We build take-out cells for injection moulding shops and service them under fixed-price contracts, so repairs are at our cost. We need a pneumatic gripper frame that the take-out robot carries into the open mould to fetch one large moulding.

1. Volume 300 a year; price aim €1,900 each, tested.
2. Moulding: 5 kg, up to 80 °C. It has four blind round pockets, 35 to 40 mm across and 25 mm deep, on centres 286 mm (width) by 302 mm (length). Its outer rim is 460 by 580 mm; along the two long sides it lies 30 mm nearer the robot than at the ends. Elsewhere the face is ribbed, with no flat over 20 mm.
3. Pocket walls are visible in use and must not be marked. Metal may touch the rim.
4. The robot accelerates at up to 10 m/s² in any direction and attitude.
5. The approach may overrun by 8 mm, with no more than 60 N on any pocket.
6. Grip and release within 0.5 s each, about a million times a year.
7. Size with everything fitted: 600 x 750 x 300 mm. Mass: 8 kg.
8. It mates with our 150 mm robot coupling. This locks four grooved studs, 17 mm long, on a 58 mm radius at 18, 162, 234 and 306 degrees. Ten air ports lie on the same radius, every 36 degrees. A 2 x 5 contact field, pitch 2.54 mm, is centred 90.5 mm out at 270 degrees. The moulding's length runs along 90 to 270 degrees.
9. Supplies: air at 6 bar, 8 at most, from two valves that hold their state at an emergency stop; 24 V DC, 0.5 A.
10. One "part held" signal, which must read "not held" if a sensor or lead fails.
11. Sister mouldings have the same pockets, but rims up to 15 mm farther in or out on each side. Re-setting must need hand tools only.
12. Whatever wears against the pockets must be changed at the machine in 5 minutes, without re-aligning.

---

## What the moulding asks of the grip

The robot accelerates in any attitude, so gravity and acceleration can act together, in any direction: 5 kg x (9.8 + 10) m/s² = 99 N. Until the other grippers take up their play, one may carry all of it.

The pockets locate the moulding and must not be marked. Metal may touch the rim; how hard it may pull there when hot is still to be asked of the buyer. So soft grippers hold the pockets, and metal fingers hook the rim.

| Choice | Option | Result |
|---|---|---|
| Holding the face | vacuum cups | A 20 mm cup at 0.6 bar holds 314 mm² x 0.06 = 19 N. Twice 99 N needs 11 cups, each on a flat. Lost |
| | metal jaws in the pockets | mark visible walls. Lost |
| | four swelling silicone sleeves | soft, and unharmed by 80 °C. Chosen |
| Frame | 6 mm aluminium plate, 600 x 450 | 4.4 kg before any fittings, and drilled for one moulding. Lost |
| | 3 m of slotted profile | 267 mm² of section, 0.72 kg/m, 2.2 kg. Chosen |
| Drive | electric | eight motors with controllers, against mass and price. Lost |
| | single-acting air, spring return | needs only the two valves on hand. Chosen |

## Three layers of rail

Two 450 mm cross rails lie on the coupling plate, 130 mm apart. Two 600 mm side rails cross them, and two more 450 mm cross rails close the ends. A 4 mm plate at each crossing makes the layers 25 + 4 = 29 mm apart. The side clamps stand on the middle layer and the end clamps on the top one, which gives the rim's 30 mm step but for 1 mm. That is set by sliding a clamp in its arm.

Each arm has two slots with 60 mm of travel. The side clamps can move 18 mm outward and 42 mm inward, the end clamps 32 mm and at least 25 mm.

## Hooking the rim

A piston pushes a pin 14 mm from the finger's hinge, and 8.4 mm of stroke turns the finger by 35 degrees. The gripper springs push the moulding out against the hooks with up to 4 x 37 = 148 N. Add 99 N, let only two hooks carry it, and each sees 124 N at 16 mm from the hinge: 2.0 N m.

| Bore | Force at 6 bar, less 31 N of spring | Torque at 13.35 mm, the shortest lever |
|---|---|---|
| 16 mm | 90 N | 1.2 N m |
| 20 mm | 157 N | 2.1 N m, no margin |
| 25 mm | 263 N, rated 260 N | 3.5 N m |

The 25 mm bore it is. It presses the hook inward with 3.5 N m / 29.5 mm = 119 N. This twists the end rail with 119 N x 133 mm = 16 N m, or 22 N m at 8 bar, so the profile has five closed cells. The hook may still give by about 1 mm, an estimate to be tested.

A 0.8 mm restrictor in the base is there to slow a finger that shuts on nothing. Its effect isn't shown yet; the bore is to be worked out and tried.

## Swelling in the pocket

The relaxed sleeve is 33 mm across, 1 mm clear all round in a 35 mm pocket. A piston draws the end disc back by 10 mm and the sleeve bulges. The same 25 mm bore serves, so clamps and grippers share one piston seal and the M27 x 1 thread. At full stroke the piston gives 294 - 47 (rod) - 17 (feed tube) - 47 (spring) = 183 N.

The estimated push on the pocket wall is 210 N at 35 mm but only 21 N at 40 mm. In the largest pockets the sleeves locate and the hooks hold.

Sleeve and end disc reach 34 mm beyond the nose ring, and the pocket is 25 mm deep. So a bare steel disc would meet the pocket's floor, pressed by up to 37 N of spring and an estimated 13 N of drag, 50 N in all. A silicone cap covers its face, 1.5 mm thick, and its rim. The cap's lip reaches 4 mm under the disc, where the sleeve's end backs it, and a slot across the face lets air in, so that it doesn't cling. The steel is thinner to make room, and the 34 mm include the cap.

## Giving way on approach

Each gripper stands on a hollow rod that slides 10 mm in two lined bushes, 44 mm from centre to centre. The spring pushes with 24 to 37 N. The rod also carries the air, so its hose joins at the foot, away from the moulding.

Its weakest section is the 8.6 mm neck, bored to 6.8 mm: 99 N x 70.5 mm / 38 mm³ = 184 MPa. 6061 would tire at that over a million cycles a year, and the rod is also a bearing surface, so it is hardened 420 stainless steel, ground. The neck's notch and the tightening of its thread aren't in this sum; a fatigue sum with both must come before release.

## Pieces and processes

At 300 frames a year, the price aim speaks against milling the repeated blocks from solid. Six shapes become extruded sections that are sawn and machined.

| Pieces | Material | Process and what it asks |
|---|---|---|
| Rails, fingers, stem seats and caps, manifolds, sensor holders | 6063-T6 | extruded, sawn; one constant section each |
| Clamp tubes, heads, extensions, bases; gripper bodies, pistons, plugs, nose rings; shanks | 6061-T6 | turned, the heads, extensions, bases and shanks also milled; reliefs behind the threads |
| Sliders | 6061-T6 | square bar, sawn, turned and bored |
| Clamp arms; clamp pistons | 7075-T6 | milled; turned and milled |
| Cross plates, box plate, stop collars | 6061-T6 | laser cut |
| Washer plates | 42CrMo4 | laser cut, hardened |
| Coupling plate; studs | 6061-T6; 42CrMo4 | turned, drilled |
| Rods; end discs; guide screws | 420 stainless; C45; 303 stainless | turned; rods hardened and ground |
| Clamp springs; stem and return springs | spring steel; 304 stainless | coiled |
| Post and eye of the ultrasonic sensor | 6061-T6 | turned; milled |
| Circuit boards | FR4 | etched |
| Sleeves; disc caps | silicone | compression moulded |
| End caps | TPE | injection moulded |
| Sensor box and cover; contact housing and lid | PC; PA6-GF30 and PA6 | injection moulded with draft |

Bought: seals, bushes, pins, magnets, slot nuts, screws, fittings, sensors and connectors.

## Air, leads and the "part held" signal

Each air circuit runs from a coupling port to a five-port manifold and on to four actuators. Tubes are 6 mm; the two rear grippers take 4 mm. A stroke of all four clamps uses 4 x 491 mm² x 8.4 mm = 17 cm³.

Five sensors feed a relay board: one ultrasonic sensor sees the moulding, two see the left grippers drawn, and two watch the left clamp. The clamp's pair is on together only between 2.8 and 7.6 mm of stroke, which means a finger resting on a rim. The contacts lie in series, so a dead sensor or broken lead opens the chain.

## Building and repairing

Clamps and grippers are built and leak tested on the bench. Nuts are slid into the rails before these are joined. The two centre rails are dowelled to the coupling plate, and the frame is squared from them. Manifolds, stems, clamps, box and leads follow.

A worn sleeve is changed together with its disc cap. The cap is peeled off first: its lip stretches from 20 to 28 mm, or 40%. Then the sleeve is stretched off over the end disc, which stays on: 18.5 to 28 mm, or 51%. A whole gripper lifts out of its split clamp. The clamp's tongue keeps it square in the groove, and a stop collar keeps the height.

## Check against the brief

| Need | Verdict |
|---|---|
| 1. €1,900 | not costed, which must be done before release; served by extruded sections, shared bore and thread, and air drive |
| 2. Moulding | fits the pockets and the stepped rim; hold in 40 mm pockets to be tested |
| 3. No marks | only silicone touches the pockets: the sleeves grip the walls, and a soft cap on each end disc meets the floor; to be tested |
| 4. 99 N | hooks hold by calculation (3.5 against 2.0 N m); rod neck (184 MPa) not shown until its fatigue sum is made; the whole frame to be tested |
| 5. Overrun 8 mm, 60 N | travel met, 10 mm; force 37 N plus an estimated 13 N of drag, to be tested |
| 6. 0.5 s; a million a year | grip 0.20 s for grippers, then 0.11 s for clamps, 0.31 s in all at rated speed, without switching valves and filling tubes; grip, release and life to be tested |
| 7. Size, mass | size met as drawn: 535 x 657 x 251 mm at the top of the fingers' swing, 565 x 687 mm with the arms 15 mm out, within 600 x 750 x 300 mm; to be measured again with the check valves; mass estimated at 6.3 to 7.0 kg without the check valves, to be weighed with them |
| 8. Coupling | met: 17 mm studs at 18, 162, 234 and 306 degrees and ports every 36 degrees, all on 58 mm; 2 x 5 contacts 90.5 mm out at 270 degrees |
| 9. Supplies | met as drawn: two circuits, 0.15 A of 0.5 A, fittings rated 10 bar against 8; the board's new circuit is to be added to the current |
| 10. Signal | met for a dead sensor or a broken lead; missed for a sensor that sticks on. The relay board must hold the signal off until every sensor has gone off since the last grip. One of the clamp's pair does so only when the finger shuts on nothing, so each cycle needs an empty stroke, which doubles the strokes to test for |
| 11. Rims ±15 mm | met; the least travel is 18 mm, and two M4 socket screws hold each arm |
| 12. Sleeve and disc cap in 5 minutes | nothing to re-align; time to be tested |

Trade-offs I accept, the first only with its remedy, the second not yet:

- Springs open everything if the air is lost. The valves cover an emergency stop, but not a burst tube, which drops the moulding: missed. So each clamp's foot must get a pilot-operated check valve with a hand vent. One robot valve then feeds clamps and grippers, the other opens the check valves; the clamps' air must be delayed, or the hooks shut in 0.11 s, before the sleeves centre the moulding in 0.20 s, and the order is to be tested.
- Only the left grippers and the left clamp are sensed. The others rely on the ultrasonic sensor, which can't tell that one has failed while the rest hold the moulding. This stays open: they need sensors, and more inputs than the one spare, unless the buyer, still to be asked, can do without.
- The arm's collar squeezes the clamp's bore oval. The piston's lands are therefore 24.6 mm in a 25 mm bore, and the pinch screw is limited to 4 N m.

The model that follows lacks the check valves with their piping, and the board's new circuit. Next:

1. Choose the check valves and the delay, find room for them and their pilot tubes at the clamps' feet, re-pipe the air, then cut a tube under load. Holds up release.
2. Draw the board's new circuit and try it with each sensor stuck on. Holds up release.
3. Look for marks of the sleeves and disc caps on hot mouldings. Holds up release.

design.py (build123d, millimetres) builds the pieces and their assembly, and ends with product, the parts list, where each made piece names the folder of its shop programs. Its other words: bodies: what moves as one, the first standing still; joins: how the copies of a body hold; joints: a tree, each at 0 in the pose drawn; holds_by: the pair that keeps a setting, or hand, or load; flexible: thin and springy; stops: copies that meet at the end of a range; loops: pins that close a linkage; springs: their two ends; cables: drawn only; order: each copy with the way it comes from, and how far; show: about six seconds of the product at work; stands: false if it is held, hung or bolted down; mounted: what a wall, door or bench holds; along: threaded on before the wire is fixed; part_of: the larger machine; yearly: how many are made in a year; spec: the ratings, loads, sizes and flows of such a product; drives: what moves each axis; tools: tool points with their payload. Part 1 of 3:

FILE: design.py
"""Pneumatic end-of-arm tool: four expanding grippers and four one-finger clamps on a slotted frame, robot side down."""

from math import cos, radians, sin, sqrt, tan

from build123d import *


# ---- Profile: 25 x 25 with four grooves for slot 5 nuts
RAIL, RAIL_R, SLOT = 25, 1, 5.2
LIP, SLOT_WIDE, SLOT_FLOOR, SLOT_DEEP = 2.3, 8.6, 5.2, 6.5  # inside of the groove, close round the nut
CORE_D, CORNER_W, CORNER_WALL = 9, 5.4, 1.4  # five closed cells against twisting
SIDE_L, CROSS_L = 600, 450
SIDE_X, END_Y, CENTRE_Y = 172, 247, 65
CAP_T, CAP_TAB, CAP_PLUG = 2, 4, 8
CAP_RINGS, CAP_SQUEEZE = (-3.5, -6.5), 0.3  # two barbed rings that the profile's core squeezes
PLATE_T, PLATE_PITCH, PLATE_R = 4, 35, 7.5
CLEAR = {2: 2.4, 3: 3.4, 4: 4.5, 5: 5.5}
G18, G18_PITCH = 9.73, 0.907  # G1/8 to ISO 228

# ---- Quick changer, tool half
CHANGER_D, CHANGER_T, CHANGER_BORE, CHANGER_FLAT = 150, 24, 72, 72.5
RECESS_D, RECESS_DEEP = 98, 21
PORTS, PORT_Z, PORT_DEEP = 10, 11, 11
AIR_R, AIR_D, AIR_SEAT_D, AIR_SEAT_DEEP = 58, 4, 7.7, 1.15  # passages to the robot half
STUD_OUT, STUD_THREAD, STUD_ANGLES = 17, 16, (18, 162, 234, 306)  # unevenly spaced, so that the tool goes on one way only
STUD_PILOT, STUD_PILOT_L, STUD_PLAY, STUD_SEAT = 10, 4, 0.03, 4.5
DOWEL_L, DOWEL_DEEP = 20, 10  # one into each centre rail
CHANGER_SCREW_X, CHANGER_SINK = 12, 11.2  # ISO 10642 M5
GREEN_PORT, BLUE_PORT = 180, 144

# ---- Heights of the rails' axes
CENTRE_Z = STUD_OUT + CHANGER_T + RAIL / 2
SIDE_Z = CENTRE_Z + RAIL + PLATE_T
END_Z = SIDE_Z + RAIL + PLATE_T

# ---- Clamp arm: origin on the clamp's axis, x toward the middle of the tool
ARM_L, ARM_W, ARM_T = 97.5, 37, 18
ARM_SLOT_Y, ARM_SLOT_X = 10.5, (30, 90)
LUG_L, LUG_Y, PINCH_Y, PINCH_DEEP, SLIT_X, SLIT = 19, 24.5, 19.5, 27, -8, 1.5
ARM_POCKET_X, ARM_POCKET_W, ARM_POCKET_DEEP = (22, 93), 12, 15
WASHER_L, WASHER_W, WASHER_T = 34, 11, 2
END_REACH, SIDE_REACH, CLAMP_RISE = 58, 72, 54

# ---- Finger clamp: origin at the tube's top
BODY_D, BORE, BODY_THREAD = 30, 25, 27  # M27 x 1
TUBE_L, EXTENSION_L, SPIGOT_L, GASKET_W, GASKET_SEAT = 72, 57, 9, 2.2, 2.5
EXTENSION_BORE, BASE_THREAD = 17, 18  # M18 x 1
BASE_D, BASE_L, BASE_FLATS, NOZZLE_D = 26, 7, 24, 0.8
SENSOR_D, SENSOR_L, GROOVE_ANGLES = 4, 22, (0, 90)
C_BORE, C_MOUTH, C_AT = 4.1, 3, 12.5  # C-slot for 4 mm cylinder sensors
GRUB_D, GRUB_L, GRUB_TIP, GRUB_Z = 2, 4, 1.5, 6  # a sensor's grub screw stands on the slot's floor and lifts it against the lips
SENSOR_LIFT = (sqrt(C_BORE ** 2 - C_MOUTH ** 2) - sqrt(SENSOR_D ** 2 - C_MOUTH ** 2)) / 2
ENTRY_W, ENTRY_L, ENTRY_TOP = 4.2, 25, -4  # the slot's upper end has no lips: a sensor is laid in there and slid down
NECK_H, HEAD_H, HEAD_BEVEL, HEAD_FLOOR, HEAD_BACK = 11, 24, 2.5, 10, -11.5
HINGE_X, HINGE_Z, PIN_D = 10, 19, 4
PIN_TIGHT, PIN_FREE, PIN_MOUTH = 3.98, 4.03, 4.6
EAR_IN, EAR_OUT, EAR_PLAY, KNUCKLE_R, EAR_R, LEAD_IN = 4, 9, 0.1, 4.5, 4, 0.6
SWING, CRANK = 35, 14  # hooked finger
CLAMP_STROKE = 2 * CRANK * sin(radians(SWING / 2))
DRIVE_X, DRIVE_Z = HINGE_X - CRANK * cos(radians(SWING / 2)), HINGE_Z - CLAMP_STROKE / 2
FINGER_FOOT, FINGER_TOP, FINGER_BACK, FINGER_SLOPE = 25, 52, -5.5, 32
HOOK_X, HOOK_TIP, HOOK_ROOT = 6.5, 1.5, 4.5
SCOOP_W, SCOOP_R, SCOOP_Z, SCOOP_WALL, SCOOP_DEEP = 22, 8, 29, 5, 12
PISTON_D, SEAL_FLOOR, SEAL_W, SEAL_H = 24.8, 17, 4.15, 3.6
CLAMP_PISTON_D = 24.6  # runs free where the arm's collar squeezes the bore oval
PISTON_Z, PISTON_H, STEM_D, GUIDE_D = SPIGOT_L - TUBE_L, 11, 20, 18
PISTON_SEAL_Z, TAIL_D, TAIL_L, MAGNET_D, MAGNET_SEAT, MAGNET_H = 4, 15, 54, 12, 12.2, 5
HOLLOW_D, HOLLOW_L = 11, 84
TANG_FOOT, TANG_TOP, YOKE_W, YOKE_DEEP, YOKE_R = 1.5, 22, 4.1, 6.2, 1.6
CLAMP_SPRING = dict(wire=1.6, outer=23.8, active_coils=7, free_length=70, fitted_length=-SPIGOT_L - PISTON_Z - PISTON_H)

# ---- Stem clamp and compensator
STEM_X, STEM_Y = 143, 151
STEM_OFF = SIDE_X - RAIL / 2 - STEM_X
SHANK_D, SHANK_L = 20, 58
SEAT_W, SEAT_H, SEAT_GAP, SEAT_SCREW_Y = 42, 21, 0.5, 15
TONGUE_W, TONGUE_H = 5, 1.2  # keeps the seat square in the rail's groove
STEM_CAP_T, STEM_CAP_R, STEM_CAP_SEAT, STEM_CAP_BORE = 17, 7, 8, 10
COLLAR_D, COLLAR_H, COLLAR_EAR, COLLAR_EARS, COLLAR_SLIT, COLLAR_SCREW_X, COLLAR_ROOT = 30, 6, 22, 10, 2, 19, 2.5
GIVE = 10
SLIDER_D, SLIDER_FLATS, SLIDER_L, SLIDER_ROOF = 34, 30, 40, 8.5
LOCK_Z, KEY_Z, VENT_Y, VENT_D, VENT_DEEP, VENT_Z = -5.5, -21.5, 7, 2, 13, (-4.5, -11.5, -18.5)
KEY_W, KEY_DEEP, KEY_L, DOG_D, DOG_L, GUIDE_SCREW_L, LOCK_SCREW_L = 3.2, 1.7, 17, 3, 1.7, 6.5, 8
GUIDE_HEAD_D, GUIDE_HEAD_H, GUIDE_SOCKET, GUIDE_PILOT, GUIDE_SOCKET_DEEP = 7, 4, 2.5, 2.55, 2
BUSH_WALL, BUSH_L, TOP_BUSH_Z, SPRING_SEAT, SPRING_BORE, LAND_BORE = 1, 10, 44, 11.5, 13, 9  # a bush at each end of the shank and the spring between them
ROD_D, ROD_WAIST, ROD_TAIL, ROD_PLAY, ROD_SHOULDER, ROD_TAIL_L = 12, 8.8, 8, 0.05, 43, 28
ROD_COLLAR, ROD_COLLAR_T, ROD_FLATS, ROD_STUD, ROD_THREAD, ROD_END = 13, 4, 11, 10, 11, 4  # M10 x 1
ROD_BORE, ROD_BORE_L, ROD_WAY, ROD_WAY_L, ROD_NECK, RELIEF_W = 6.8, 30, 5.5, 52, 8.6, 1.6  # the neck carries an O-ring
CLIP_GROOVE, CLIP_W, CLIP_T, SHIM_D, SHIM_T = 7.6, 0.9, 0.8, 14, 1  # DIN 471 groove and DIN 988 ring
SHANK_Z = -(SEAT_H + COLLAR_H + GIVE + SLIDER_L)  # the shank's foot, from the slider's top
STEM_Z = SIDE_Z - SEAT_H / 2 - SHANK_Z
ROD_L = -SHANK_Z - SLIDER_ROOF + ROD_END
STEM_SPRING = dict(wire=1.2, outer=11.6, active_coils=12, free_length=49, fitted_length=ROD_SHOULDER - SPRING_SEAT)  # 24 to 37 N

# ---- Expander, for holes of 35 to 40
SWELL = 10  # piston stroke
FLANGE_T, PLUG_TAIL, PLUG_THREAD, PLUG_H, PLUG_BOSS, PLUG_PINS = 1, 17, 7.5, 10, 20, 10.5
BARREL_L, NOSE_D, NOSE_L, BLEED_D, BLEED_Z, BLEED_ANGLE = 44, 14, 12, 1.5, 8, -146
CHAMBER_L, GALLERY_D, GALLERY_L, ROD_SEAL_Z = 35, 16, 3.5, 42
FEED_D, FEED_L, FEED_BORE, FEED_WAY, FEED_SEAL_Z, CROSS_D = 6, 31, 3.1, 6.3, 6.5, 2.5
FEED_KEY, FEED_KEY_DEEP = 3, 8  # a key in the feed tube holds the piston while the end disc is turned
PLUG_MOUTH, PLUG_TAPPED, PLUG_DRILLED = 1.8, 12.5, 14  # from the tail's face
DRAW_D, DRAW_PLAY, DRAW_L, DRAW_H, DRAW_SEAL_Z, RING_D, RING_H = 10, 0.08, 31, 8.5, -2, 20, 3
DRAW_BOSS = CHAMBER_L + FLANGE_T - PLUG_H - SWELL  # meets the plug at full stroke
RETURN_SPRING = dict(wire=1.6, outer=24, active_coils=2.5, free_length=33, fitted_length=CHAMBER_L + FLANGE_T - DRAW_H - PLUG_THREAD)  # 26 to 47 N
NOSE_RING_D, NOSE_RING_T = 28.5, 2
HUB_D, HUB_GROOVE, HUB_RIM, HUB_L = 19, 2.5, 23.5, 4  # a rim on each hub traps the sleeve's lip
SLEEVE_D, SLEEVE_END, SLEEVE_L, SLEEVE_WALL, SLEEVE_BORE = 33, 28, 30, 2.8, 18.5  # silicone of 60 Shore A
SLEEVE_FREE = 30.5  # a little longer than its seat
DISC_D, DISC_T, DISC_MOUTH, DISC_NECK, DISC_THREAD, DISC_KEY, DISC_PILOT = 28, 2.5, 8, 9, 11, 4, 4.1
DISC_UNDER, DISC_CAP_D, DISC_CAP_TOP, DISC_CAP_LIP, DISC_CAP_SLOT = 1, 31, 4, 20, 0.7  # the soft cap's lip lies between the disc and the sleeve's end
SOCKET_AF, SOCKET_PILOT, SOCKET_DEEP = 5, 5.1, 5
HOLDER_W, HOLDER_OUT, HOLDER_Z, HOLDER_L, HOLDER_SLOT_X, HOLDER_SCREW_Z, HOLDER_BORE = 9, 20.5, 5, 38, 18.2, 35, 4.2

# ---- Manifold: origin on the rail's face, a lug reaches down its side
MANIFOLD_W, MANIFOLD_H, MANIFOLD_BACK, MANIFOLD_LUG, MANIFOLD_DROP = 20, 20, 17, 6, 19
MANIFOLD_PITCH, MANIFOLD_Z, PORT_THREAD = 17, 11, 6
MANIFOLD_FACE = RAIL / 2 + MANIFOLD_LUG

# ---- Sensor swivel
POST_X, POST_H, SENSOR_TILT = 86, 65, 40
EYE_X, EYE_L, EYE_W, EYE_T, EYE_ROOT, EYE_SLIT, EYE_SCREW_X = 22, 40, 24, 18, 10.5, 1.5, 35.5
PROBE_D, PROBE_OUT, PROBE_L, PROBE_PLUG = 18, 17, 45, 46  # M18 sensor with an M12 plug

# ---- Sensor box: origin in the middle of the joint between base and lid
BOX_L, BOX_W, BOX_R, BOX_Y, WALL, DRAFT = 115, 76, 6.5, -32, 2, 1
BASE_H, LID_H, WELL_D, WELL_FLOOR, CORNER_BLOCK = 10, 11, 6.6, 2.4, 5.2
BOX_SCREW_X, BOX_SCREW_Y = BOX_L / 2 - BOX_R, BOX_W / 2 - BOX_R
BOX_PLATE_T, BOX_PLATE_LIP, BOX_PLATE_X, BOX_PLATE_RIM, FOOT_SINK = 4, 3, 35, 13, 9
BOX_Z = CENTRE_Z + RAIL / 2 + BOX_PLATE_T + BASE_H
BOARD_T, BOARD_DOWN, BOARD_GAP, BOARD_SCREW_X, BOARD_SCREW_Y, RIB_Y = 1.6, 3, 1, 50, 18, (-18.5, 12)
INPUTS, INPUT_PITCH, INPUT_Y, SOCKET_D, SOCKET_H = 6, 15, -27, 10, 17.5
M8_PINS = {1: (-1.75, 0), 3: (1.75, 0), 4: (0, -1.75)}  # IEC 61076-2-104, a female socket from its mating side
M8_POSTS, M8_POST_D, M8_TURN = ((-6.25, 0), (6.25, 0)), 2.8, 135  # two soldered posts of the shell take the plug's torque
PLUG_L = 32
COVER_L, COVER_W, COVER_H, COVER_R, COVER_Y, COVER_BEAD = 88, 29, 28, 4, 19, 1.5
BARB, BARB_L, BARB_Z = 0.8, 20, -WALL - 0.2
KNOCKOUT_D, KNOCKOUT_PITCH, KNOCKOUT_DEEP, KNOCKOUT_Z, GLAND_X = 17, 28, 0.5, 15, 28
WAYS, WAY_PITCH, STRIP_W, STRIP_H = 9, 7.62, 9, 18

# ---- Electrical module: origin at the foot of its back, which lies on the changer's flat
MODULE_W, MODULE_L, MODULE_H, MODULE_Z, MODULE_FLOOR = 39, 34, 14, 11, 1.6
MODULE_NECK_X, MODULE_NECK_Y = 10.5, -24.5  # the housing's top closes over its two front corners
MODULE_SCREW_X, MODULE_SCREW_Z, MODULE_LID_Y, MODULE_BACK, MODULE_RIB_X = 7, 10, -11, 2.8, 11.5
DSUB_W, DSUB_H, DSUB_Z, HOOD_L = 19, 10, 7, 52  # DE-9
DSUB_FLANGE, JACK_X, JACK_TOP, JACK_STUD, JACK_SEAT = (30.8, 12.5), (-12.5, 12.5), 7, 5.5, 23  # its screw locks
MODULE_BOARD_W, MODULE_BOARD_Y, MODULE_BOSS_X, CONTACT_Y, CONTACT_W, CONTACT_L = 32, (-12, -29), 12, -18, 13, 5.2

# ---- Bought fittings
FITTING_L, ELBOW_D, ELBOW_REACH, ELBOW_RISE, SMALL_ELBOW_RISE, PORT_FITTING_L = 13, 11, 20, 12, 9, 17
TIE_BASE_X = -186

UP = (Align.CENTER, Align.CENTER, Align.MIN)
DOWN = (Align.CENTER, Align.CENTER, Align.MAX)


# ================================================================ Sketch helpers

def bevelled(points):
    """Corners (r, z) of a turned contour; a third number is the chamfer on that corner."""
    out = []
    for k, (r, z, *size) in enumerate(points):
        if not size:
            out.append((r, z))
            continue
        before = points[k - 1][:2] if k else (r + (1 if size[0] < 0 else -1), z)
        after = points[k + 1][:2] if k + 1 < len(points) else (r + (1 if size[0] < 0 else -1), z)
        for a, b in (before, after):
            length = sqrt((a - r) ** 2 + (b - z) ** 2)
            out.append((r + (a - r) * abs(size[0]) / length, z + (b - z) * abs(size[0]) / length))
    return out


def lathe_section(points):
    """Half section between a contour and the z axis. A negative chamfer at an end opens outward, as at a bore's mouth."""
    contour = bevelled(points)
    ends = [(0, z) for r, z in (contour[-1], contour[0]) if r]
    with BuildSketch(Plane.XZ) as sketch:
        Polygon(*contour, *ends, align=None)
    return sketch.sketch


def groove_section(d0, d1, z0, z1):
    with BuildSketch(Plane.XZ) as sketch:
        with Locations(((d0 + d1) / 4, (z0 + z1) / 2)):
            Rectangle(abs(d1 - d0) / 2, abs(z1 - z0))
    return sketch.sketch


def thread_mouth(d, z, depth):
    """The plain, chamfered lead-in of an inside thread."""
    return [(d / 2 + 0.1, z, -0.3), (d / 2 + 0.1, z + depth), (d / 2, z + depth)]


def point(d):
    """Length of a 118 degree drill's point."""
    return d / 2 / tan(radians(59))


def drilled(d, depth, thread=0, thread_depth=0):
    """A drilled hole from z = 0 down, with its point and the thread at its major diameter."""
    mouth = [(thread / 2, 0), (thread / 2, -thread_depth), (d / 2, -thread_depth)] if thread else [(d / 2, 0)]
    with BuildPart() as hole:
        revolve(lathe_section([(mouth[0][0], 0.5), *mouth[1:], (d / 2, -depth), (0, -depth - point(d))]), Axis.Z)
    return hole.part


def facing(origin, direction):
    return Plane(origin, z_dir=direction).location


def mouths(part, radius):
    """The circular edges of that radius."""
    return part.edges().filter_by(GeomType.CIRCLE).filter_by(lambda e: abs(e.radius - radius) < 0.001)


# ================================================================ Frame

def rail_section():
    top, slope, pitch = RAIL / 2, (SLOT_WIDE - SLOT_FLOOR) / 2, RAIL - 2 * CORNER_WALL - CORNER_W
    half = [(SLOT / 2, top + 1), (SLOT / 2, top - LIP), (SLOT_WIDE / 2, top - LIP), (SLOT_WIDE / 2, top - SLOT_DEEP + slope), (SLOT_FLOOR / 2, top - SLOT_DEEP)]
    with BuildSketch() as section:
        RectangleRounded(RAIL, RAIL, RAIL_R)
        with PolarLocations(0, 4):
            Polygon(*[(-x, y) for x, y in half], *half[::-1], align=None, mode=Mode.SUBTRACT)
        Circle(CORE_D / 2, mode=Mode.SUBTRACT)
        with GridLocations(pitch, pitch, 2, 2):
            RectangleRounded(CORNER_W, CORNER_W, 1, mode=Mode.SUBTRACT)
    return section.sketch


def make_rail(length):
    with BuildPart() as rail:
        extrude(Plane.YZ * rail_section(), amount=length / 2, both=True)
    return rail.part


def make_side_rail():
    return make_rail(SIDE_L)


RAIL_DOWEL, RAIL_DOWEL_DEEP = facing((0, 0, SLOT_DEEP - RAIL / 2), (0, 0, -1)), 4


def make_cross_rail():
    with BuildPart() as rail:
        add(make_rail(CROSS_L))
        with Locations(RAIL_DOWEL):
            CounterSinkHole(PIN_FREE / 2, PIN_MOUTH / 2, RAIL_DOWEL_DEEP, counter_sink_angle=90)  # takes the changer's dowel
    return rail.part


def make_end_cap():
    with BuildPart() as cap:
        with BuildSketch():
            RectangleRounded(RAIL, RAIL, RAIL_R)
        extrude(amount=CAP_T, taper=DRAFT)
        fillet(cap.faces().sort_by(Axis.Z)[-1].edges(), 0.5)
        plug, crest = CORE_D / 2, CORE_D / 2 + CAP_SQUEEZE
        rings = [spot for z in CAP_RINGS for spot in ((plug, z + 1.3), (crest, z + 0.8), (crest, z), (plug, z - 1))]
        revolve(lathe_section([(plug, 0), *rings, (plug - 0.3, -CAP_PLUG)]), Axis.Z)
        revolve(lathe_section([(plug - 1.4, 0), (plug - 1.25, -CAP_PLUG)]), Axis.Z, mode=Mode.SUBTRACT)
        with BuildSketch():
            with PolarLocations(RAIL / 2 - 1.2, 4):
                Rectangle(1.4, SLOT - 0.4)  # tabs in the grooves keep it square
        extrude(amount=-CAP_TAB, taper=DRAFT)
    return cap.part


PLATE_HOLES = [(PLATE_PITCH / 2, 0), (0, PLATE_PITCH / 2), (-PLATE_PITCH / 2, 0), (0, -PLATE_PITCH / 2)]


def make_cross_plate():
    side = PLATE_PITCH / sqrt(2) + 2 * PLATE_R
    with BuildPart() as plate:
        with BuildSketch():
            RectangleRounded(side, side, PLATE_R, rotation=45)
        extrude(amount=PLATE_T)
        with Locations(*PLATE_HOLES):
            Hole(CLEAR[5] / 2)
    return plate.part


def arm_outline():
    half = ARM_W / 2
    with BuildSketch() as outline:
        with BuildLine():
            Polyline((0, -half), (ARM_L, -half), (ARM_L, half), (LUG_L, half), (LUG_L, LUG_Y), (-half, LUG_Y), (-half, 0))
            RadiusArc((-half, 0), (0, -half), -half)
        make_face()
        fillet(outline.vertices().filter_by(lambda v: v.X > ARM_L - 1 or v.Y > LUG_Y - 1), 1.2)
        fillet(outline.vertices().filter_by(lambda v: abs(v.X - LUG_L) + abs(v.Y - half) < 0.1), 4.5)
    return outline.sketch


def arm_slots():
    with BuildSketch() as slots:
        with Locations(*[(sum(ARM_SLOT_X) / 2, y) for y in (-ARM_SLOT_Y, ARM_SLOT_Y)]):
            SlotCenterToCenter(ARM_SLOT_X[1] - ARM_SLOT_X[0], CLEAR[4])
    return slots.sketch


def arm_pocket():
    with BuildSketch() as pocket:
        with Locations((sum(ARM_POCKET_X) / 2, 0)):
            RectangleRounded(ARM_POCKET_X[1] - ARM_POCKET_X[0], ARM_POCKET_W, 4.5)
    return pocket.sketch


def make_clamp_arm():
    with BuildPart() as arm:
        extrude(arm_outline(), amount=ARM_T)
        Hole(BODY_D / 2)
        chamfer(mouths(arm, BODY_D / 2), 0.5)
        extrude(arm_slots(), amount=ARM_T, mode=Mode.SUBTRACT)
        extrude(arm_pocket(), amount=ARM_POCKET_DEEP, mode=Mode.SUBTRACT)
        with Locations((SLIT_X, LUG_Y, ARM_T / 2)):
            Box(SLIT, LUG_Y + 4, ARM_T, mode=Mode.SUBTRACT)
        with Locations(facing((-ARM_W / 2, PINCH_Y, ARM_T / 2), (-1, 0, 0))):
            add(drilled(4.2, PINCH_DEEP + 3, 5, PINCH_DEEP), mode=Mode.SUBTRACT)
            Cylinder(CLEAR[5] / 2, SLIT_X + ARM_W / 2, align=DOWN, mode=Mode.SUBTRACT)
    return arm.part


def make_washer_plate():
    with BuildPart() as plate:
        with BuildSketch():
            RectangleRounded(WASHER_W, WASHER_L, 2.5)
        extrude(amount=WASHER_T)
        with Locations((0, -ARM_SLOT_Y), (0, ARM_SLOT_Y)):
            Hole(CLEAR[4] / 2)
    return plate.part


def stem_half(depth, corner):
    """Section of one half of the split stem clamp, on the +x side of the stem."""
    with BuildSketch() as section:
        with Locations(((depth + SEAT_GAP) / 2, 0)):
            Rectangle(depth - SEAT_GAP, SEAT_W)
        fillet(section.vertices().group_by(Axis.X)[-1], corner)
        Circle(SHANK_D / 2, mode=Mode.SUBTRACT)
        fillet(section.vertices().group_by(Axis.X)[0], 0.5)
    return section.sketch


def seat_section():
    return stem_half(STEM_OFF + TONGUE_H, 0.5)


def cap_section():
    return stem_half(STEM_CAP_T, STEM_CAP_R)


def make_stem_seat():
    with BuildPart() as seat:
        extrude(seat_section(), amount=SEAT_H / 2, both=True)
        with Locations(*[(STEM_OFF, 0, side * (TONGUE_W + SEAT_H) / 2) for side in (-1, 1)]):
            Box(TONGUE_H, SEAT_W, SEAT_H, align=(Align.MIN, Align.CENTER, Align.CENTER), mode=Mode.SUBTRACT)  # the tongue stays
        with Locations(*[facing((STEM_OFF + TONGUE_H, y, 0), (1, 0, 0)) for y in (-SEAT_SCREW_Y, SEAT_SCREW_Y)]):
            Hole(CLEAR[5] / 2)
    return seat.part


def make_stem_cap():
    with BuildPart() as cap:
        extrude(cap_section(), amount=SEAT_H / 2, both=True)
        with Locations(*[facing((STEM_CAP_T, y, 0), (1, 0, 0)) for y in (-SEAT_SCREW_Y, SEAT_SCREW_Y)]):
            CounterBoreHole(CLEAR[5] / 2, STEM_CAP_BORE / 2, STEM_CAP_T - STEM_CAP_SEAT)
    return cap.part


def manifold_section():
    with BuildSketch() as section:
        Polygon((-MANIFOLD_BACK, 0), (RAIL / 2, 0), (RAIL / 2, -MANIFOLD_DROP), (MANIFOLD_FACE, -MANIFOLD_DROP), (MANIFOLD_FACE, MANIFOLD_H), (-MANIFOLD_BACK, MANIFOLD_H), align=None)
        fillet(section.vertices().group_by(Axis.Y)[-1], 3)
        fillet(section.vertices().filter_by(lambda v: v.Y < 1), 0.5)
    return section.sketch


MANIFOLD_GALLERY, GALLERY_DEEP = 3.8, MANIFOLD_FACE + MANIFOLD_PITCH / 2 + 1  # joins the five ports
MANIFOLD_OUTLETS = [facing((side * MANIFOLD_W / 2, y * MANIFOLD_PITCH / 2, MANIFOLD_Z), (side, 0, 0)) for y in (-1, 1) for side in (-1, 1)]
MANIFOLD_INLET, MANIFOLD_HOLE = (Pos(0, MANIFOLD_FACE, z) * Rot(-90, 0, 0) for z in (MANIFOLD_Z, -RAIL / 2))


def make_manifold():
    with BuildPart() as block:
        extrude(Plane.YZ * manifold_section(), amount=MANIFOLD_W / 2, both=True)
        with Locations(*MANIFOLD_OUTLETS):
            add(drilled(4.2, MANIFOLD_W / 2 + 1, 5, PORT_THREAD), mode=Mode.SUBTRACT)
        with Locations(MANIFOLD_INLET):
            add(drilled(4.2, PORT_THREAD + 1.5, 5, PORT_THREAD), mode=Mode.SUBTRACT)
            add(drilled(MANIFOLD_GALLERY, GALLERY_DEEP), mode=Mode.SUBTRACT)
        with Locations(MANIFOLD_HOLE):
            Hole(CLEAR[5] / 2)
    return block.part


# ================================================================ Finger clamp

def tube_end(z, way):
    """Bore at one end of the clamp tube: seat for the gasket, thread, and the lead-in for the seal."""
    r = BODY_THREAD / 2
    return [*thread_mouth(BODY_THREAD, z, way * GASKET_SEAT), (r, z + way * (SPIGOT_L + 2)), (r - 0.5, z + way * (SPIGOT_L + 2)), (BORE / 2, z + way * (SPIGOT_L + 3.5))]


TUBE_OUTSIDE = [(BODY_D / 2, -TUBE_L, 0.2), (BODY_D / 2, 0, 0.2)]
TUBE_INSIDE = tube_end(-TUBE_L, 1) + tube_end(0, -1)[::-1]
TUBE_RELIEFS = [(BORE, BODY_THREAD + 0.2, z, z + 2) for z in (SPIGOT_L - TUBE_L, -SPIGOT_L - 2)]


def make_clamp_tube():
    with BuildPart() as tube:
        revolve(lathe_section(TUBE_OUTSIDE), Axis.Z)
        revolve(lathe_section(TUBE_INSIDE), Axis.Z, mode=Mode.SUBTRACT)
        for relief in TUBE_RELIEFS:
            revolve(groove_section(*relief), Axis.Z, mode=Mode.SUBTRACT)
    return tube.part


HEAD_OUTSIDE = [(BODY_THREAD / 2, -SPIGOT_L, 0.8), (BODY_THREAD / 2, 0), (BODY_D / 2 - 0.1, 0), (BODY_D / 2 - 0.1, NECK_H)]
HEAD_INSIDE = [(GUIDE_D / 2, -SPIGOT_L, -0.3), (GUIDE_D / 2, HEAD_FLOOR + 0.5)]
HEAD_RELIEF = (BODY_THREAD - 1.6, BODY_THREAD, -2, 0)
HEAD_PIN = facing((HINGE_X, BODY_D / 2, HINGE_Z), (0, 1, 0))


def head_pocket():
    with BuildSketch() as pocket:
        with Locations(((HEAD_BACK + BODY_D) / 2, 0)):
            RectangleRounded(BODY_D - HEAD_BACK, 2 * EAR_OUT, 2.2)
        with Locations((HINGE_X - 5.5, 0)):
            RectangleRounded(BODY_D, 2 * EAR_IN, 1, align=(Align.MIN, Align.CENTER), mode=Mode.SUBTRACT)  # the middle lug
    return pocket.sketch


def head_square():
    with BuildSketch() as square:
        Rectangle(BODY_D, BODY_D)
        chamfer(square.vertices().group_by(Axis.X)[0], HEAD_BEVEL)
    return square.sketch


def make_clamp_head():
    with BuildPart() as head:
        extrude(Plane.XY.offset(NECK_H) * head_square(), amount=HEAD_H - NECK_H)
        fillet(head.edges().filter_by(Axis.Y).group_by(Axis.Z)[-1].sort_by(Axis.X)[-1], HEAD_H - HINGE_Z)
        revolve(lathe_section(HEAD_OUTSIDE), Axis.Z)
        revolve(groove_section(*HEAD_RELIEF), Axis.Z, mode=Mode.SUBTRACT)
        revolve(lathe_section(HEAD_INSIDE), Axis.Z, mode=Mode.SUBTRACT)
        extrude(Plane.XY.offset(HEAD_FLOOR) * head_pocket(), amount=HEAD_H, mode=Mode.SUBTRACT)
        extrude(Plane.XY.offset(HEAD_H - LEAD_IN) * head_pocket(), amount=LEAD_IN, taper=-45, mode=Mode.SUBTRACT)
        with Locations(HEAD_PIN):
            CounterSinkHole(PIN_TIGHT / 2, PIN_MOUTH / 2, counter_sink_angle=90)
    return head.part


FACE_TOP_X = BODY_D / 2 - (FINGER_TOP - HOOK_ROOT - FINGER_FOOT) * tan(radians(FINGER_SLOPE))
SCOOP_PLANE = Plane((BODY_D / 2, 0, FINGER_FOOT), x_dir=(0, -1, 0), z_dir=(-cos(radians(FINGER_SLOPE)), 0, -sin(radians(FINGER_SLOPE)))).offset(SCOOP_WALL)
FINGER_PINS = {size: facing((x, EAR_OUT - EAR_PLAY, z), (0, 1, 0)) for size, x, z in ((PIN_FREE, HINGE_X, HINGE_Z), (PIN_TIGHT, DRIVE_X, DRIVE_Z))}
SCOOP_FROM = SCOOP_PLANE.to_local_coords(Vector(FINGER_BACK, 0, SCOOP_Z)).Y


def finger_section():
    with BuildSketch() as section:
        with BuildLine():
            CenterArc((DRIVE_X, DRIVE_Z), EAR_R, 0, 360)
            CenterArc((HINGE_X, HINGE_Z), KNUCKLE_R, 0, 360)
            Line((FINGER_BACK, FINGER_FOOT), (HINGE_X + KNUCKLE_R, FINGER_FOOT))
        make_hull()
        Polygon((FINGER_BACK, FINGER_FOOT), (BODY_D / 2, FINGER_FOOT), (FACE_TOP_X, FINGER_TOP - HOOK_ROOT), (HOOK_X, FINGER_TOP - HOOK_TIP), (HOOK_X, FINGER_TOP), (FINGER_BACK, FINGER_TOP), align=None)
        fillet(section.vertices().group_by(Axis.Y)[-1].sort_by(Axis.X)[0], 2)
    return section.sketch


def scoop_section():
    with BuildSketch(SCOOP_PLANE) as scoop:
        with Locations((0, SCOOP_FROM)):
            RectangleRounded(SCOOP_W, 40, SCOOP_R, align=(Align.CENTER, Align.MIN))
    return scoop.sketch


def make_finger():
    with BuildPart() as finger:
        extrude(Plane.XZ * finger_section(), amount=BODY_D / 2, both=True)
        with Locations(*[(0, side * (EAR_OUT - EAR_PLAY + 5), FINGER_FOOT) for side in (-1, 1)]):
            Box(40, 10, 20, align=DOWN, mode=Mode.SUBTRACT)
        with Locations((0, 0, FINGER_FOOT)):
            Box(40, 2 * (EAR_IN + EAR_PLAY), 20, align=DOWN, mode=Mode.SUBTRACT)
        extrude(scoop_section(), amount=SCOOP_DEEP, mode=Mode.SUBTRACT)
        for size, place in FINGER_PINS.items():
            with Locations(place):
                CounterSinkHole(size / 2, PIN_MOUTH / 2, counter_sink_angle=90)
    return finger.part


SHOULDER_Z = -SPIGOT_L - CLAMP_STROKE - PISTON_Z  # meets the head at full stroke
CLAMP_PISTON_OUTSIDE = [(TAIL_D / 2, -TAIL_L, 0.4), (TAIL_D / 2, 0), (CLAMP_PISTON_D / 2, 0, 0.5), (CLAMP_PISTON_D / 2, PISTON_H, 0.3), (STEM_D / 2, PISTON_H), (STEM_D / 2, SHOULDER_Z),
                        (GUIDE_D / 2 - 0.1, SHOULDER_Z), (GUIDE_D / 2 - 0.1, TANG_TOP - PISTON_Z, 0.5)]
CLAMP_PISTON_INSIDE = [(MAGNET_SEAT / 2, -TAIL_L, -0.3), (MAGNET_SEAT / 2, MAGNET_H - TAIL_L)]
CLAMP_PISTON_GROOVE = (SEAL_FLOOR, CLAMP_PISTON_D, PISTON_SEAL_Z, PISTON_SEAL_Z + SEAL_W)


def make_clamp_piston():
    with BuildPart() as piston:
        revolve(lathe_section(CLAMP_PISTON_OUTSIDE), Axis.Z)
        revolve(lathe_section(CLAMP_PISTON_INSIDE), Axis.Z, mode=Mode.SUBTRACT)
        revolve(groove_section(*CLAMP_PISTON_GROOVE), Axis.Z, mode=Mode.SUBTRACT)
        with Locations(facing((0, 0, -TAIL_L), (0, 0, -1))):
            add(drilled(HOLLOW_D, HOLLOW_L), mode=Mode.SUBTRACT)
        with BuildSketch(Plane.XY.offset(TANG_FOOT - PISTON_Z)):
            Circle(GUIDE_D)
            Rectangle(GUIDE_D, 2 * (EAR_IN - EAR_PLAY), align=(Align.MAX, Align.CENTER), mode=Mode.SUBTRACT)  # the tang stays
        extrude(amount=TANG_TOP, mode=Mode.SUBTRACT)
        chamfer(piston.faces().sort_by(Axis.Z)[-1].edges().filter_by(GeomType.LINE), LEAD_IN)
        with BuildSketch(Plane.XZ):
            with Locations((0, DRIVE_Z - PISTON_Z)):
                RectangleRounded(2 * YOKE_DEEP, YOKE_W, YOKE_R)  # cross slot for the drive pin
                RegularPolygon(YOKE_W / 2 + LEAD_IN, 4)  # its lead-in
        extrude(amount=GUIDE_D, both=True, mode=Mode.SUBTRACT)
    return piston.part


EXTENSION_OUTSIDE = [(BODY_D / 2, -EXTENSION_L, 1), (BODY_D / 2, 0, 0.2), (BODY_THREAD / 2, 0), (BODY_THREAD / 2, SPIGOT_L, 0.8)]
EXTENSION_INSIDE = [*thread_mouth(BASE_THREAD, -EXTENSION_L, GASKET_SEAT), (BASE_THREAD / 2, SPIGOT_L + 2 - EXTENSION_L),
                    (EXTENSION_BORE / 2, SPIGOT_L + 2 - EXTENSION_L), (EXTENSION_BORE / 2, SPIGOT_L, -0.5)]
EXTENSION_GROOVE = (BODY_THREAD - 2.2, BODY_THREAD, 0, GASKET_W)
C_DRILLED, ENTRY_DEEP, ENTRY_Z = 30, BODY_D / 2 - C_AT + C_BORE / 2, ENTRY_TOP - ENTRY_L / 2
C_HOLES = [Rot(0, 0, angle) * Pos(C_AT, 0, -EXTENSION_L) * Rot(180, 0, 0) for angle in GROOVE_ANGLES]


def entry_outline():
    with BuildSketch() as entry:
        with Locations((ENTRY_Z, 0)):
            RectangleRounded(ENTRY_L, ENTRY_W, 1.6)
    return entry.sketch


def make_clamp_extension():
    with BuildPart() as extension:
        revolve(lathe_section(EXTENSION_OUTSIDE), Axis.Z)
        revolve(lathe_section(EXTENSION_INSIDE), Axis.Z, mode=Mode.SUBTRACT)
        revolve(groove_section(*EXTENSION_GROOVE), Axis.Z, mode=Mode.SUBTRACT)
        with Locations(*C_HOLES):
            Cylinder(C_BORE / 2, C_DRILLED, align=DOWN, mode=Mode.SUBTRACT)
            Box(BODY_D, C_MOUTH, C_DRILLED, align=(Align.MIN, Align.CENTER, Align.MAX), mode=Mode.SUBTRACT)
        for angle in GROOVE_ANGLES:
            side = Plane((BODY_D / 2, 0, 0), x_dir=(0, 0, 1), z_dir=(1, 0, 0))
            extrude(Rot(0, 0, angle) * (side * entry_outline()), amount=-ENTRY_DEEP, mode=Mode.SUBTRACT)
    return extension.part


BASE_OUTSIDE = [(BASE_D / 2, -BASE_L, 1), (BASE_D / 2, 0, 0.2), (BASE_THREAD / 2, 0), (BASE_THREAD / 2, SPIGOT_L, 0.8)]
BASE_GROOVE = (BASE_THREAD - 2.2, BASE_THREAD, 0, GASKET_W)


def make_clamp_base():
    with BuildPart() as base:
        revolve(lathe_section(BASE_OUTSIDE), Axis.Z)
        revolve(groove_section(*BASE_GROOVE), Axis.Z, mode=Mode.SUBTRACT)
        with Locations(*[(0, side * (BASE_FLATS / 2 + 2), 0) for side in (-1, 1)]):
            Box(BASE_D, 4, BASE_L, align=DOWN, mode=Mode.SUBTRACT)
        with Locations(facing((0, 0, -BASE_L), (0, 0, -1))):
            add(drilled(8.8, 10, G18, 8), mode=Mode.SUBTRACT)
        Hole(NOZZLE_D / 2)  # restrictor: keeps the finger from slamming shut
    return base.part


def make_spring(wire, outer, fitted_length, **_):
    with BuildPart() as spring:
        revolve(groove_section(outer - 2 * wire, outer, 0, fitted_length), Axis.Z)
    return spring.part


def make_clamp_spring():
    return make_spring(**CLAMP_SPRING)


# ================================================================ Compensator

SHANK_OUTSIDE = [(SHANK_D / 2, 0, 0.5), (SHANK_D / 2, SHANK_L, 0.5)]
SHANK_INSIDE = [(ROD_TAIL / 2 + BUSH_WALL, 0, -0.3), (ROD_TAIL / 2 + BUSH_WALL, BUSH_L), (LAND_BORE / 2, BUSH_L), (LAND_BORE / 2, SPRING_SEAT), (SPRING_BORE / 2, SPRING_SEAT),
                (SPRING_BORE / 2, TOP_BUSH_Z), (ROD_D / 2 + BUSH_WALL, TOP_BUSH_Z), (ROD_D / 2 + BUSH_WALL, SHANK_L, -0.3)]


def make_shank():
    with BuildPart() as shank:
        revolve(lathe_section(SHANK_OUTSIDE), Axis.Z)
        revolve(lathe_section(SHANK_INSIDE), Axis.Z, mode=Mode.SUBTRACT)
        with BuildSketch(Plane.YZ.offset(SHANK_D / 2 - KEY_DEEP)):
            with Locations((0, SHANK_L)):
                SlotOverall(2 * KEY_L, KEY_W, rotation=90)
        extrude(amount=KEY_DEEP, mode=Mode.SUBTRACT)
    return shank.part


SLIDER_OUTSIDE = [(SLIDER_D / 2, -SLIDER_L, 0.8), (SLIDER_D / 2, 0, 0.8)]
SLIDER_INSIDE = [(SHANK_D / 2 + 0.25, -SLIDER_L, -0.5), (SHANK_D / 2 + 0.25, -SLIDER_ROOF), (PLUG_TAIL / 2, -SLIDER_ROOF), (PLUG_TAIL / 2, 0, -0.5)]


def make_slider():
    with BuildPart() as slider:
        revolve(lathe_section(SLIDER_OUTSIDE), Axis.Z)
        Box(SLIDER_FLATS, SLIDER_FLATS, SLIDER_L, align=DOWN, mode=Mode.INTERSECT)
        revolve(lathe_section(SLIDER_INSIDE), Axis.Z, mode=Mode.SUBTRACT)
        with Locations(*[facing((SLIDER_FLATS / 2, 0, z), (1, 0, 0)) for z in (LOCK_Z, KEY_Z)]):
            Hole(2, 10)
        with Locations(*[facing((SLIDER_FLATS / 2, VENT_Y, z), (1, 0, 0)) for z in VENT_Z]):
            Hole(VENT_D / 2, VENT_DEEP)
    return slider.part


WAIST_Z = (ROD_TAIL_L - ROD_L, ROD_END + ROD_SHOULDER - ROD_L)  # the spring lies round the waist and bears on the shoulder above it


def rod_outside(stock=0):
    """stock: what the lathe leaves on the two journals for grinding."""
    tail, journal = ((d - ROD_PLAY) / 2 + stock for d in (ROD_TAIL, ROD_D))
    return [(tail, -ROD_L, 0.3 + stock), (tail, WAIST_Z[0]), (ROD_WAIST / 2, WAIST_Z[0]), (ROD_WAIST / 2, WAIST_Z[1], 0.4), (journal, WAIST_Z[1], 0.3 + stock), (journal, -ROD_COLLAR_T),
            (ROD_COLLAR / 2, -ROD_COLLAR_T), (ROD_COLLAR / 2, 0), (ROD_STUD / 2, 0), (ROD_STUD / 2, ROD_THREAD, 0.7)]


CLIP_Z = ROD_END - ROD_L - SHIM_T
ROD_GROOVES = [(CLIP_GROOVE, ROD_TAIL, CLIP_Z - CLIP_W, CLIP_Z), (ROD_NECK, ROD_STUD, 0, RELIEF_W), (ROD_D - 0.4, ROD_D, -ROD_COLLAR_T - RELIEF_W, -ROD_COLLAR_T)]


def make_rod():
    with BuildPart() as rod:
        revolve(lathe_section(rod_outside()), Axis.Z)
        for groove in ROD_GROOVES:
            revolve(groove_section(*groove), Axis.Z, mode=Mode.SUBTRACT)
        with Locations(*[(0, side * (ROD_FLATS / 2 + 1), 0) for side in (-1, 1)]):
            Box(ROD_COLLAR, 2, ROD_COLLAR_T, align=DOWN, mode=Mode.SUBTRACT)
        with Locations((0, 0, ROD_THREAD)):
            add(drilled(ROD_BORE, ROD_BORE_L), mode=Mode.SUBTRACT)
            add(drilled(ROD_WAY, ROD_WAY_L), mode=Mode.SUBTRACT)
        with Locations(facing((0, 0, -ROD_L), (0, 0, -1))):
            add(drilled(4.2, ROD_L + ROD_THREAD - ROD_WAY_L, 5, 6), mode=Mode.SUBTRACT)
    return rod.part


GUIDE_SCREW_OUTSIDE = [(DOG_D / 2, -GUIDE_SCREW_L, 0.2), (DOG_D / 2, DOG_L - GUIDE_SCREW_L), (2, DOG_L - GUIDE_SCREW_L + 0.5), (2, 0), (GUIDE_HEAD_D / 2, 0), (GUIDE_HEAD_D / 2, GUIDE_HEAD_H, 0.4)]
GUIDE_SCREW_RELIEF = (3.1, 4, -1.3, 0)


def make_guide_screw():
    with BuildPart() as screw:
        revolve(lathe_section(GUIDE_SCREW_OUTSIDE), Axis.Z)
        revolve(groove_section(*GUIDE_SCREW_RELIEF), Axis.Z, mode=Mode.SUBTRACT)
        with Locations((0, 0, GUIDE_HEAD_H)):
            add(drilled(GUIDE_PILOT, GUIDE_SOCKET_DEEP + 0.4), mode=Mode.SUBTRACT)
        extrude(key_section(GUIDE_HEAD_H, GUIDE_SOCKET), amount=-GUIDE_SOCKET_DEEP, mode=Mode.SUBTRACT)
    return screw.part


def make_stem_spring():
    return make_spring(**STEM_SPRING)


def collar_section(bore=SHANK_D):
    with BuildSketch() as outline:
        Circle(COLLAR_D / 2)
        RectangleRounded(COLLAR_EAR, COLLAR_EARS, 0.5, align=(Align.MIN, Align.CENTER))
        fillet(outline.vertices().filter_by(lambda v: 0 < v.X < COLLAR_D / 2 and abs(v.Y) > 1), COLLAR_ROOT)
        Circle(bore / 2, mode=Mode.SUBTRACT)
        Rectangle(COLLAR_D, COLLAR_SLIT, align=(Align.MIN, Align.CENTER), mode=Mode.SUBTRACT)
    return outline.sketch


def make_stop_collar():
    with BuildPart() as collar:
        extrude(collar_section(), amount=COLLAR_H)
        with Locations(Rot(180, 0, 0)):
            CounterSinkHole(SHANK_D / 2, SHANK_D / 2 + 0.5, counter_sink_angle=90)
        with Locations(facing((COLLAR_SCREW_X, 0, COLLAR_H / 2), (0, -1, 0))):
            Cylinder(CLEAR[3] / 2, COLLAR_EARS, align=UP, mode=Mode.SUBTRACT)
            Hole(1.5)
    return collar.part


# ================================================================ Expander

PLUG_OUTSIDE = [(PLUG_TAIL / 2 - 0.03, -SLIDER_ROOF, 0.4), (PLUG_TAIL / 2 - 0.03, 0), (BODY_D / 2, 0), (BODY_D / 2, FLANGE_T), (BODY_THREAD / 2, FLANGE_T), (BODY_THREAD / 2, PLUG_THREAD, 0.7),
                (PLUG_BOSS / 2, PLUG_THREAD), (PLUG_BOSS / 2, PLUG_H, 0.3)]
PLUG_INSIDE = [*thread_mouth(ROD_STUD, -SLIDER_ROOF, PLUG_MOUTH), (ROD_STUD / 2, PLUG_TAPPED - SLIDER_ROOF), (ROD_STUD / 2 - 0.5, PLUG_TAPPED - SLIDER_ROOF), (ROD_STUD / 2 - 0.5, PLUG_DRILLED - SLIDER_ROOF),
               (FEED_WAY / 2, PLUG_DRILLED - SLIDER_ROOF), (FEED_WAY / 2, PLUG_H, -0.4)]
PLUG_GROOVES = [(BODY_THREAD - 1.6, BODY_THREAD, FLANGE_T, FLANGE_T + 1.6), (FEED_D, FEED_D + 2.4, FEED_SEAL_Z, FEED_SEAL_Z + 2)]


def make_rear_plug():
    with BuildPart() as plug:
        revolve(lathe_section(PLUG_OUTSIDE), Axis.Z)
        revolve(lathe_section(PLUG_INSIDE), Axis.Z, mode=Mode.SUBTRACT)
        for groove in PLUG_GROOVES:
            revolve(groove_section(*groove), Axis.Z, mode=Mode.SUBTRACT)
        with Locations(*[facing((x, 0, 0), (0, 0, -1)) for x in (-PLUG_PINS, PLUG_PINS)]):
            add(drilled(2.5, 3), mode=Mode.SUBTRACT)  # for a pin spanner
    return plug.part


BARREL_OUTSIDE = [(BODY_D / 2, 0, 0.2), (BODY_D / 2, BARREL_L, 0.5), (NOSE_D / 2 - 0.03, BARREL_L), (NOSE_D / 2 - 0.03, BARREL_L + NOSE_L, 0.4)]
BARREL_INSIDE = [*thread_mouth(BODY_THREAD, 0, 1.5), (BODY_THREAD / 2, SPIGOT_L), (BODY_THREAD / 2 - 0.5, SPIGOT_L), (BORE / 2, SPIGOT_L + 1.5), (BORE / 2, CHAMBER_L), (GALLERY_D / 2, CHAMBER_L),
                 (GALLERY_D / 2, CHAMBER_L + GALLERY_L), (DRAW_D / 2, CHAMBER_L + GALLERY_L), (DRAW_D / 2, BARREL_L + NOSE_L, -0.3)]
BARREL_GROOVES = [(BORE, BODY_THREAD + 0.2, SPIGOT_L - 2, SPIGOT_L), (DRAW_D, DRAW_D + 2.4, ROD_SEAL_Z, ROD_SEAL_Z + 2)]
BLEED = Rot(0, 0, BLEED_ANGLE) * facing((BODY_D / 2, 0, BLEED_Z), (1, 0, 0))
HOLDER_HOLE = facing((BODY_D / 2, 0, HOLDER_Z + HOLDER_SCREW_Z), (1, 0, 0))


def make_expander_body():
    with BuildPart() as body:
        revolve(lathe_section(BARREL_OUTSIDE), Axis.Z)
        revolve(lathe_section(BARREL_INSIDE), Axis.Z, mode=Mode.SUBTRACT)
        for groove in BARREL_GROOVES:
            revolve(groove_section(*groove), Axis.Z, mode=Mode.SUBTRACT)
        with Locations(BLEED):
            Hole(BLEED_D / 2, 3)
        with Locations(HOLDER_HOLE):
            add(drilled(1.6, 5.8, 2, 4.8), mode=Mode.SUBTRACT)
    return body.part


DRAW_OUTSIDE = [(FEED_D / 2 - ROD_PLAY / 2, -FEED_L, 0.4), (FEED_D / 2 - ROD_PLAY / 2, -DRAW_BOSS), (DRAW_D / 2 - 0.05, -DRAW_BOSS, 0.3), (DRAW_D / 2 - 0.05, -DRAW_H), (PISTON_D / 2, -DRAW_H, 0.5),
                (PISTON_D / 2, 0, 0.5), ((DRAW_D - DRAW_PLAY) / 2, 0), ((DRAW_D - DRAW_PLAY) / 2, DRAW_L, 0.5)]
DRAW_GROOVE = (SEAL_FLOOR, PISTON_D, DRAW_SEAL_Z - SEAL_W, DRAW_SEAL_Z)
DRAW_BORE_L = DRAW_L + 7.5


def make_expander_piston():
    with BuildPart() as piston:
        revolve(lathe_section(DRAW_OUTSIDE), Axis.Z)
        revolve(groove_section(*DRAW_GROOVE), Axis.Z, mode=Mode.SUBTRACT)
        with Locations((0, 0, DRAW_L)):
            add(drilled(5, DRAW_BORE_L, 6, DISC_THREAD + 1), mode=Mode.SUBTRACT)
        Hole(FEED_BORE / 2)
        extrude(key_section(-FEED_L, FEED_KEY), amount=FEED_KEY_DEEP, mode=Mode.SUBTRACT)
        with Locations(facing((0, 0, GALLERY_L / 2), (1, 0, 0))):
            Hole(CROSS_D / 2)  # lets the air out on the rod side
    return piston.part


def make_return_spring():
    return make_spring(**RETURN_SPRING)


NOSE_RING_OUTSIDE = [(NOSE_RING_D / 2, 0, 0.3), (NOSE_RING_D / 2, NOSE_RING_T, 0.3), (HUB_RIM / 2, NOSE_RING_T), (HUB_RIM / 2, NOSE_RING_T + HUB_L, 0.6)]
NOSE_RING_GROOVE = (HUB_D, HUB_RIM, NOSE_RING_T, NOSE_RING_T + HUB_GROOVE)
NOSE_RING_INSIDE = [(NOSE_D / 2, 0, -0.5), (NOSE_D / 2, NOSE_RING_T + HUB_L)]


def make_nose_ring():
    with BuildPart() as ring:
        revolve(lathe_section(NOSE_RING_OUTSIDE), Axis.Z)
        revolve(lathe_section(NOSE_RING_INSIDE), Axis.Z, mode=Mode.SUBTRACT)
        revolve(groove_section(*NOSE_RING_GROOVE), Axis.Z, mode=Mode.SUBTRACT)
    return ring.part


def barrel_section(inset):
    """Half section of the sleeve's barrel, inset from its outside."""
    end, waist = SLEEVE_END / 2 - inset * 0.7, SLEEVE_D / 2 - inset
    with BuildSketch(Plane.XZ) as section:
        with BuildLine():
            Polyline((end, inset), (0, inset), (0, SLEEVE_FREE - inset), (end, SLEEVE_FREE - inset))
            ThreePointArc((end, SLEEVE_FREE - inset), (waist, SLEEVE_FREE / 2), (end, inset))
        make_face()
        fillet(section.vertices().filter_by(lambda v: v.X > 1), 0.8)
    return section.sketch


def make_sleeve():
    with BuildPart() as sleeve:
        revolve(barrel_section(0), Axis.Z)
        revolve(barrel_section(SLEEVE_WALL), Axis.Z, mode=Mode.SUBTRACT)
        Hole(SLEEVE_BORE / 2)  # goes on, and is changed, by stretching it over the end disc
    return sleeve.part


DISC_OUTSIDE = [(3, -DISC_NECK - DISC_THREAD, 0.7), (3, -DISC_NECK), (6, -DISC_NECK), (6, -HUB_L), (HUB_RIM / 2, -HUB_L, 0.6), (HUB_RIM / 2, DISC_UNDER), (DISC_D / 2, DISC_UNDER, 0.3), (DISC_D / 2, DISC_T, 0.8)]
DISC_GROOVE = (HUB_D, HUB_RIM, -HUB_GROOVE, DISC_UNDER)
DISC_RELIEF_D, DISC_RELIEF_R = 4.6, 1

def make_end_disc():
    with BuildPart() as disc:
        revolve(lathe_section(DISC_OUTSIDE), Axis.Z)
        revolve(groove_section(*DISC_GROOVE), Axis.Z, mode=Mode.SUBTRACT)
        with BuildSketch(Plane.XZ):
            with Locations((DISC_RELIEF_D / 2, -DISC_NECK - DISC_RELIEF_R)):
                SlotOverall(4 * DISC_RELIEF_R, 2 * DISC_RELIEF_R, align=(Align.MIN, Align.CENTER))  # round thread relief
        revolve(axis=Axis.Z, mode=Mode.SUBTRACT)
        with Locations((0, 0, DISC_T)):
            add(drilled(DISC_PILOT, SOCKET_DEEP + 1.5), mode=Mode.SUBTRACT)
            Cone(0, DISC_MOUTH / 2, DISC_MOUTH / 2, align=DOWN, mode=Mode.SUBTRACT)
        extrude(key_section(DISC_T, DISC_KEY), amount=-SOCKET_DEEP, mode=Mode.SUBTRACT)
    return disc.part


def make_disc_cap():
    """Keeps the steel disc off the pocket's floor; goes on by stretching its lip over the disc."""
    foot = (SLEEVE_FREE - SLEEVE_L) / 2  # lies on the sleeve's end
    with BuildPart() as cap:
        revolve(lathe_section([(DISC_CAP_D / 2, foot, 0.3), (DISC_CAP_D / 2, DISC_CAP_TOP, 0.8)]), Axis.Z)
        revolve(lathe_section([(DISC_CAP_LIP / 2, 0), (DISC_CAP_LIP / 2, DISC_UNDER), (DISC_D / 2, DISC_UNDER), (DISC_D / 2, DISC_T)]), Axis.Z, mode=Mode.SUBTRACT)
        with Locations((0, 0, DISC_CAP_TOP)):
            Box(DISC_CAP_D, 2, DISC_CAP_SLOT, align=DOWN, mode=Mode.SUBTRACT)  # lets air in under the face
    return cap.part


def holder_section():
    with BuildSketch() as section:
        RectangleRounded(HOLDER_OUT, HOLDER_W, 1.5, align=(Align.MIN, Align.CENTER))
        Circle(BODY_D / 2, mode=Mode.SUBTRACT)
        with Locations((HOLDER_SLOT_X, 0)):
            Circle(C_BORE / 2, mode=Mode.SUBTRACT)
            Rectangle(HOLDER_W, C_MOUTH, align=(Align.MIN, Align.CENTER), mode=Mode.SUBTRACT)
    return section.sketch


def make_sensor_holder():
    with BuildPart() as holder:
        extrude(holder_section(), amount=HOLDER_L)
        with Locations(facing((HOLDER_OUT, 0, HOLDER_SCREW_Z), (1, 0, 0))):
            CounterBoreHole(CLEAR[2] / 2, HOLDER_BORE / 2, HOLDER_OUT - HOLDER_SLOT_X + C_BORE / 2)
    return holder.part


# ================================================================ Changer and electrical module

CHANGER_OUTSIDE = [(CHANGER_D / 2, 0, 1), (CHANGER_D / 2, CHANGER_T, 1)]
CHANGER_INSIDE = [(RECESS_D / 2, 0, -1), (RECESS_D / 2, RECESS_DEEP), (CHANGER_BORE / 2, RECESS_DEEP), (CHANGER_BORE / 2, CHANGER_T, -1)]
PORT_ANGLES = [k * 360 // PORTS for k in range(PORTS)]
RIM_PORTS = {a: Rot(0, 0, a) * facing((CHANGER_D / 2, 0, PORT_Z), (1, 0, 0)) for a in PORT_ANGLES}
AIR_HOLES = [(AIR_R * cos(radians(a)), AIR_R * sin(radians(a))) for a in PORT_ANGLES]
STUD_HOLES = [(AIR_R * cos(radians(a)), AIR_R * sin(radians(a))) for a in STUD_ANGLES]
CHANGER_HOLES = [(x, y) for y in (-CENTRE_Y, CENTRE_Y) for x in (-CHANGER_SCREW_X, CHANGER_SCREW_X)]
DOWEL_HOLES = [Pos(0, y, CHANGER_T) for y in (-CENTRE_Y, CENTRE_Y)]
MODULE_HOLES = [facing((x, -CHANGER_FLAT, MODULE_Z + MODULE_SCREW_Z - STUD_OUT), (0, -1, 0)) for x in (-MODULE_SCREW_X, MODULE_SCREW_X)]
PASSAGE_D, PASSAGE_DEEP, MODULE_TAPPED = 5, CHANGER_D / 2 - AIR_R + 2, 6


def make_changer_plate():
    under = lambda spots: [facing((x, y, 0), (0, 0, -1)) for x, y in spots]
    with BuildPart() as plate:
        revolve(lathe_section(CHANGER_OUTSIDE), Axis.Z)
        revolve(lathe_section(CHANGER_INSIDE), Axis.Z, mode=Mode.SUBTRACT)
        with Locations((0, -CHANGER_FLAT - 5, 0)):
            Box(CHANGER_D, 10, CHANGER_T, align=UP, mode=Mode.SUBTRACT)
        with Locations(*RIM_PORTS.values()):
            add(drilled(8.8, PORT_DEEP + 1.5, G18, PORT_DEEP), mode=Mode.SUBTRACT)
            add(drilled(PASSAGE_D, PASSAGE_DEEP), mode=Mode.SUBTRACT)
        with Locations(*under(AIR_HOLES)):
            CounterBoreHole(AIR_D / 2, AIR_SEAT_D / 2, AIR_SEAT_DEEP, PORT_Z)
        with Locations(*under(STUD_HOLES)):
            add(drilled(6.8, STUD_THREAD + 4, 8, STUD_THREAD + 2), mode=Mode.SUBTRACT)
            CounterSinkHole(STUD_PILOT / 2, STUD_PILOT / 2 + 0.4, STUD_SEAT, counter_sink_angle=90)
        with Locations(*DOWEL_HOLES):
            add(drilled(PIN_TIGHT, DOWEL_DEEP), mode=Mode.SUBTRACT)
            CounterSinkHole(PIN_TIGHT / 2, PIN_MOUTH / 2, DOWEL_DEEP, counter_sink_angle=90)
        with Locations(*under(CHANGER_HOLES)):
            CounterSinkHole(CLEAR[5] / 2, CHANGER_SINK / 2, counter_sink_angle=90)
        with Locations(*MODULE_HOLES):
            add(drilled(2.5, MODULE_TAPPED + 1, 3, MODULE_TAPPED), mode=Mode.SUBTRACT)
    return plate.part


STUD_OUTSIDE = [(6.5, -STUD_OUT, 1.2), (6.5, -3), (8, -3, 0.5), (8, 0), ((STUD_PILOT - STUD_PLAY) / 2, 0), ((STUD_PILOT - STUD_PLAY) / 2, STUD_PILOT_L, 0.4), (4, STUD_PILOT_L), (4, STUD_THREAD, 0.9)]
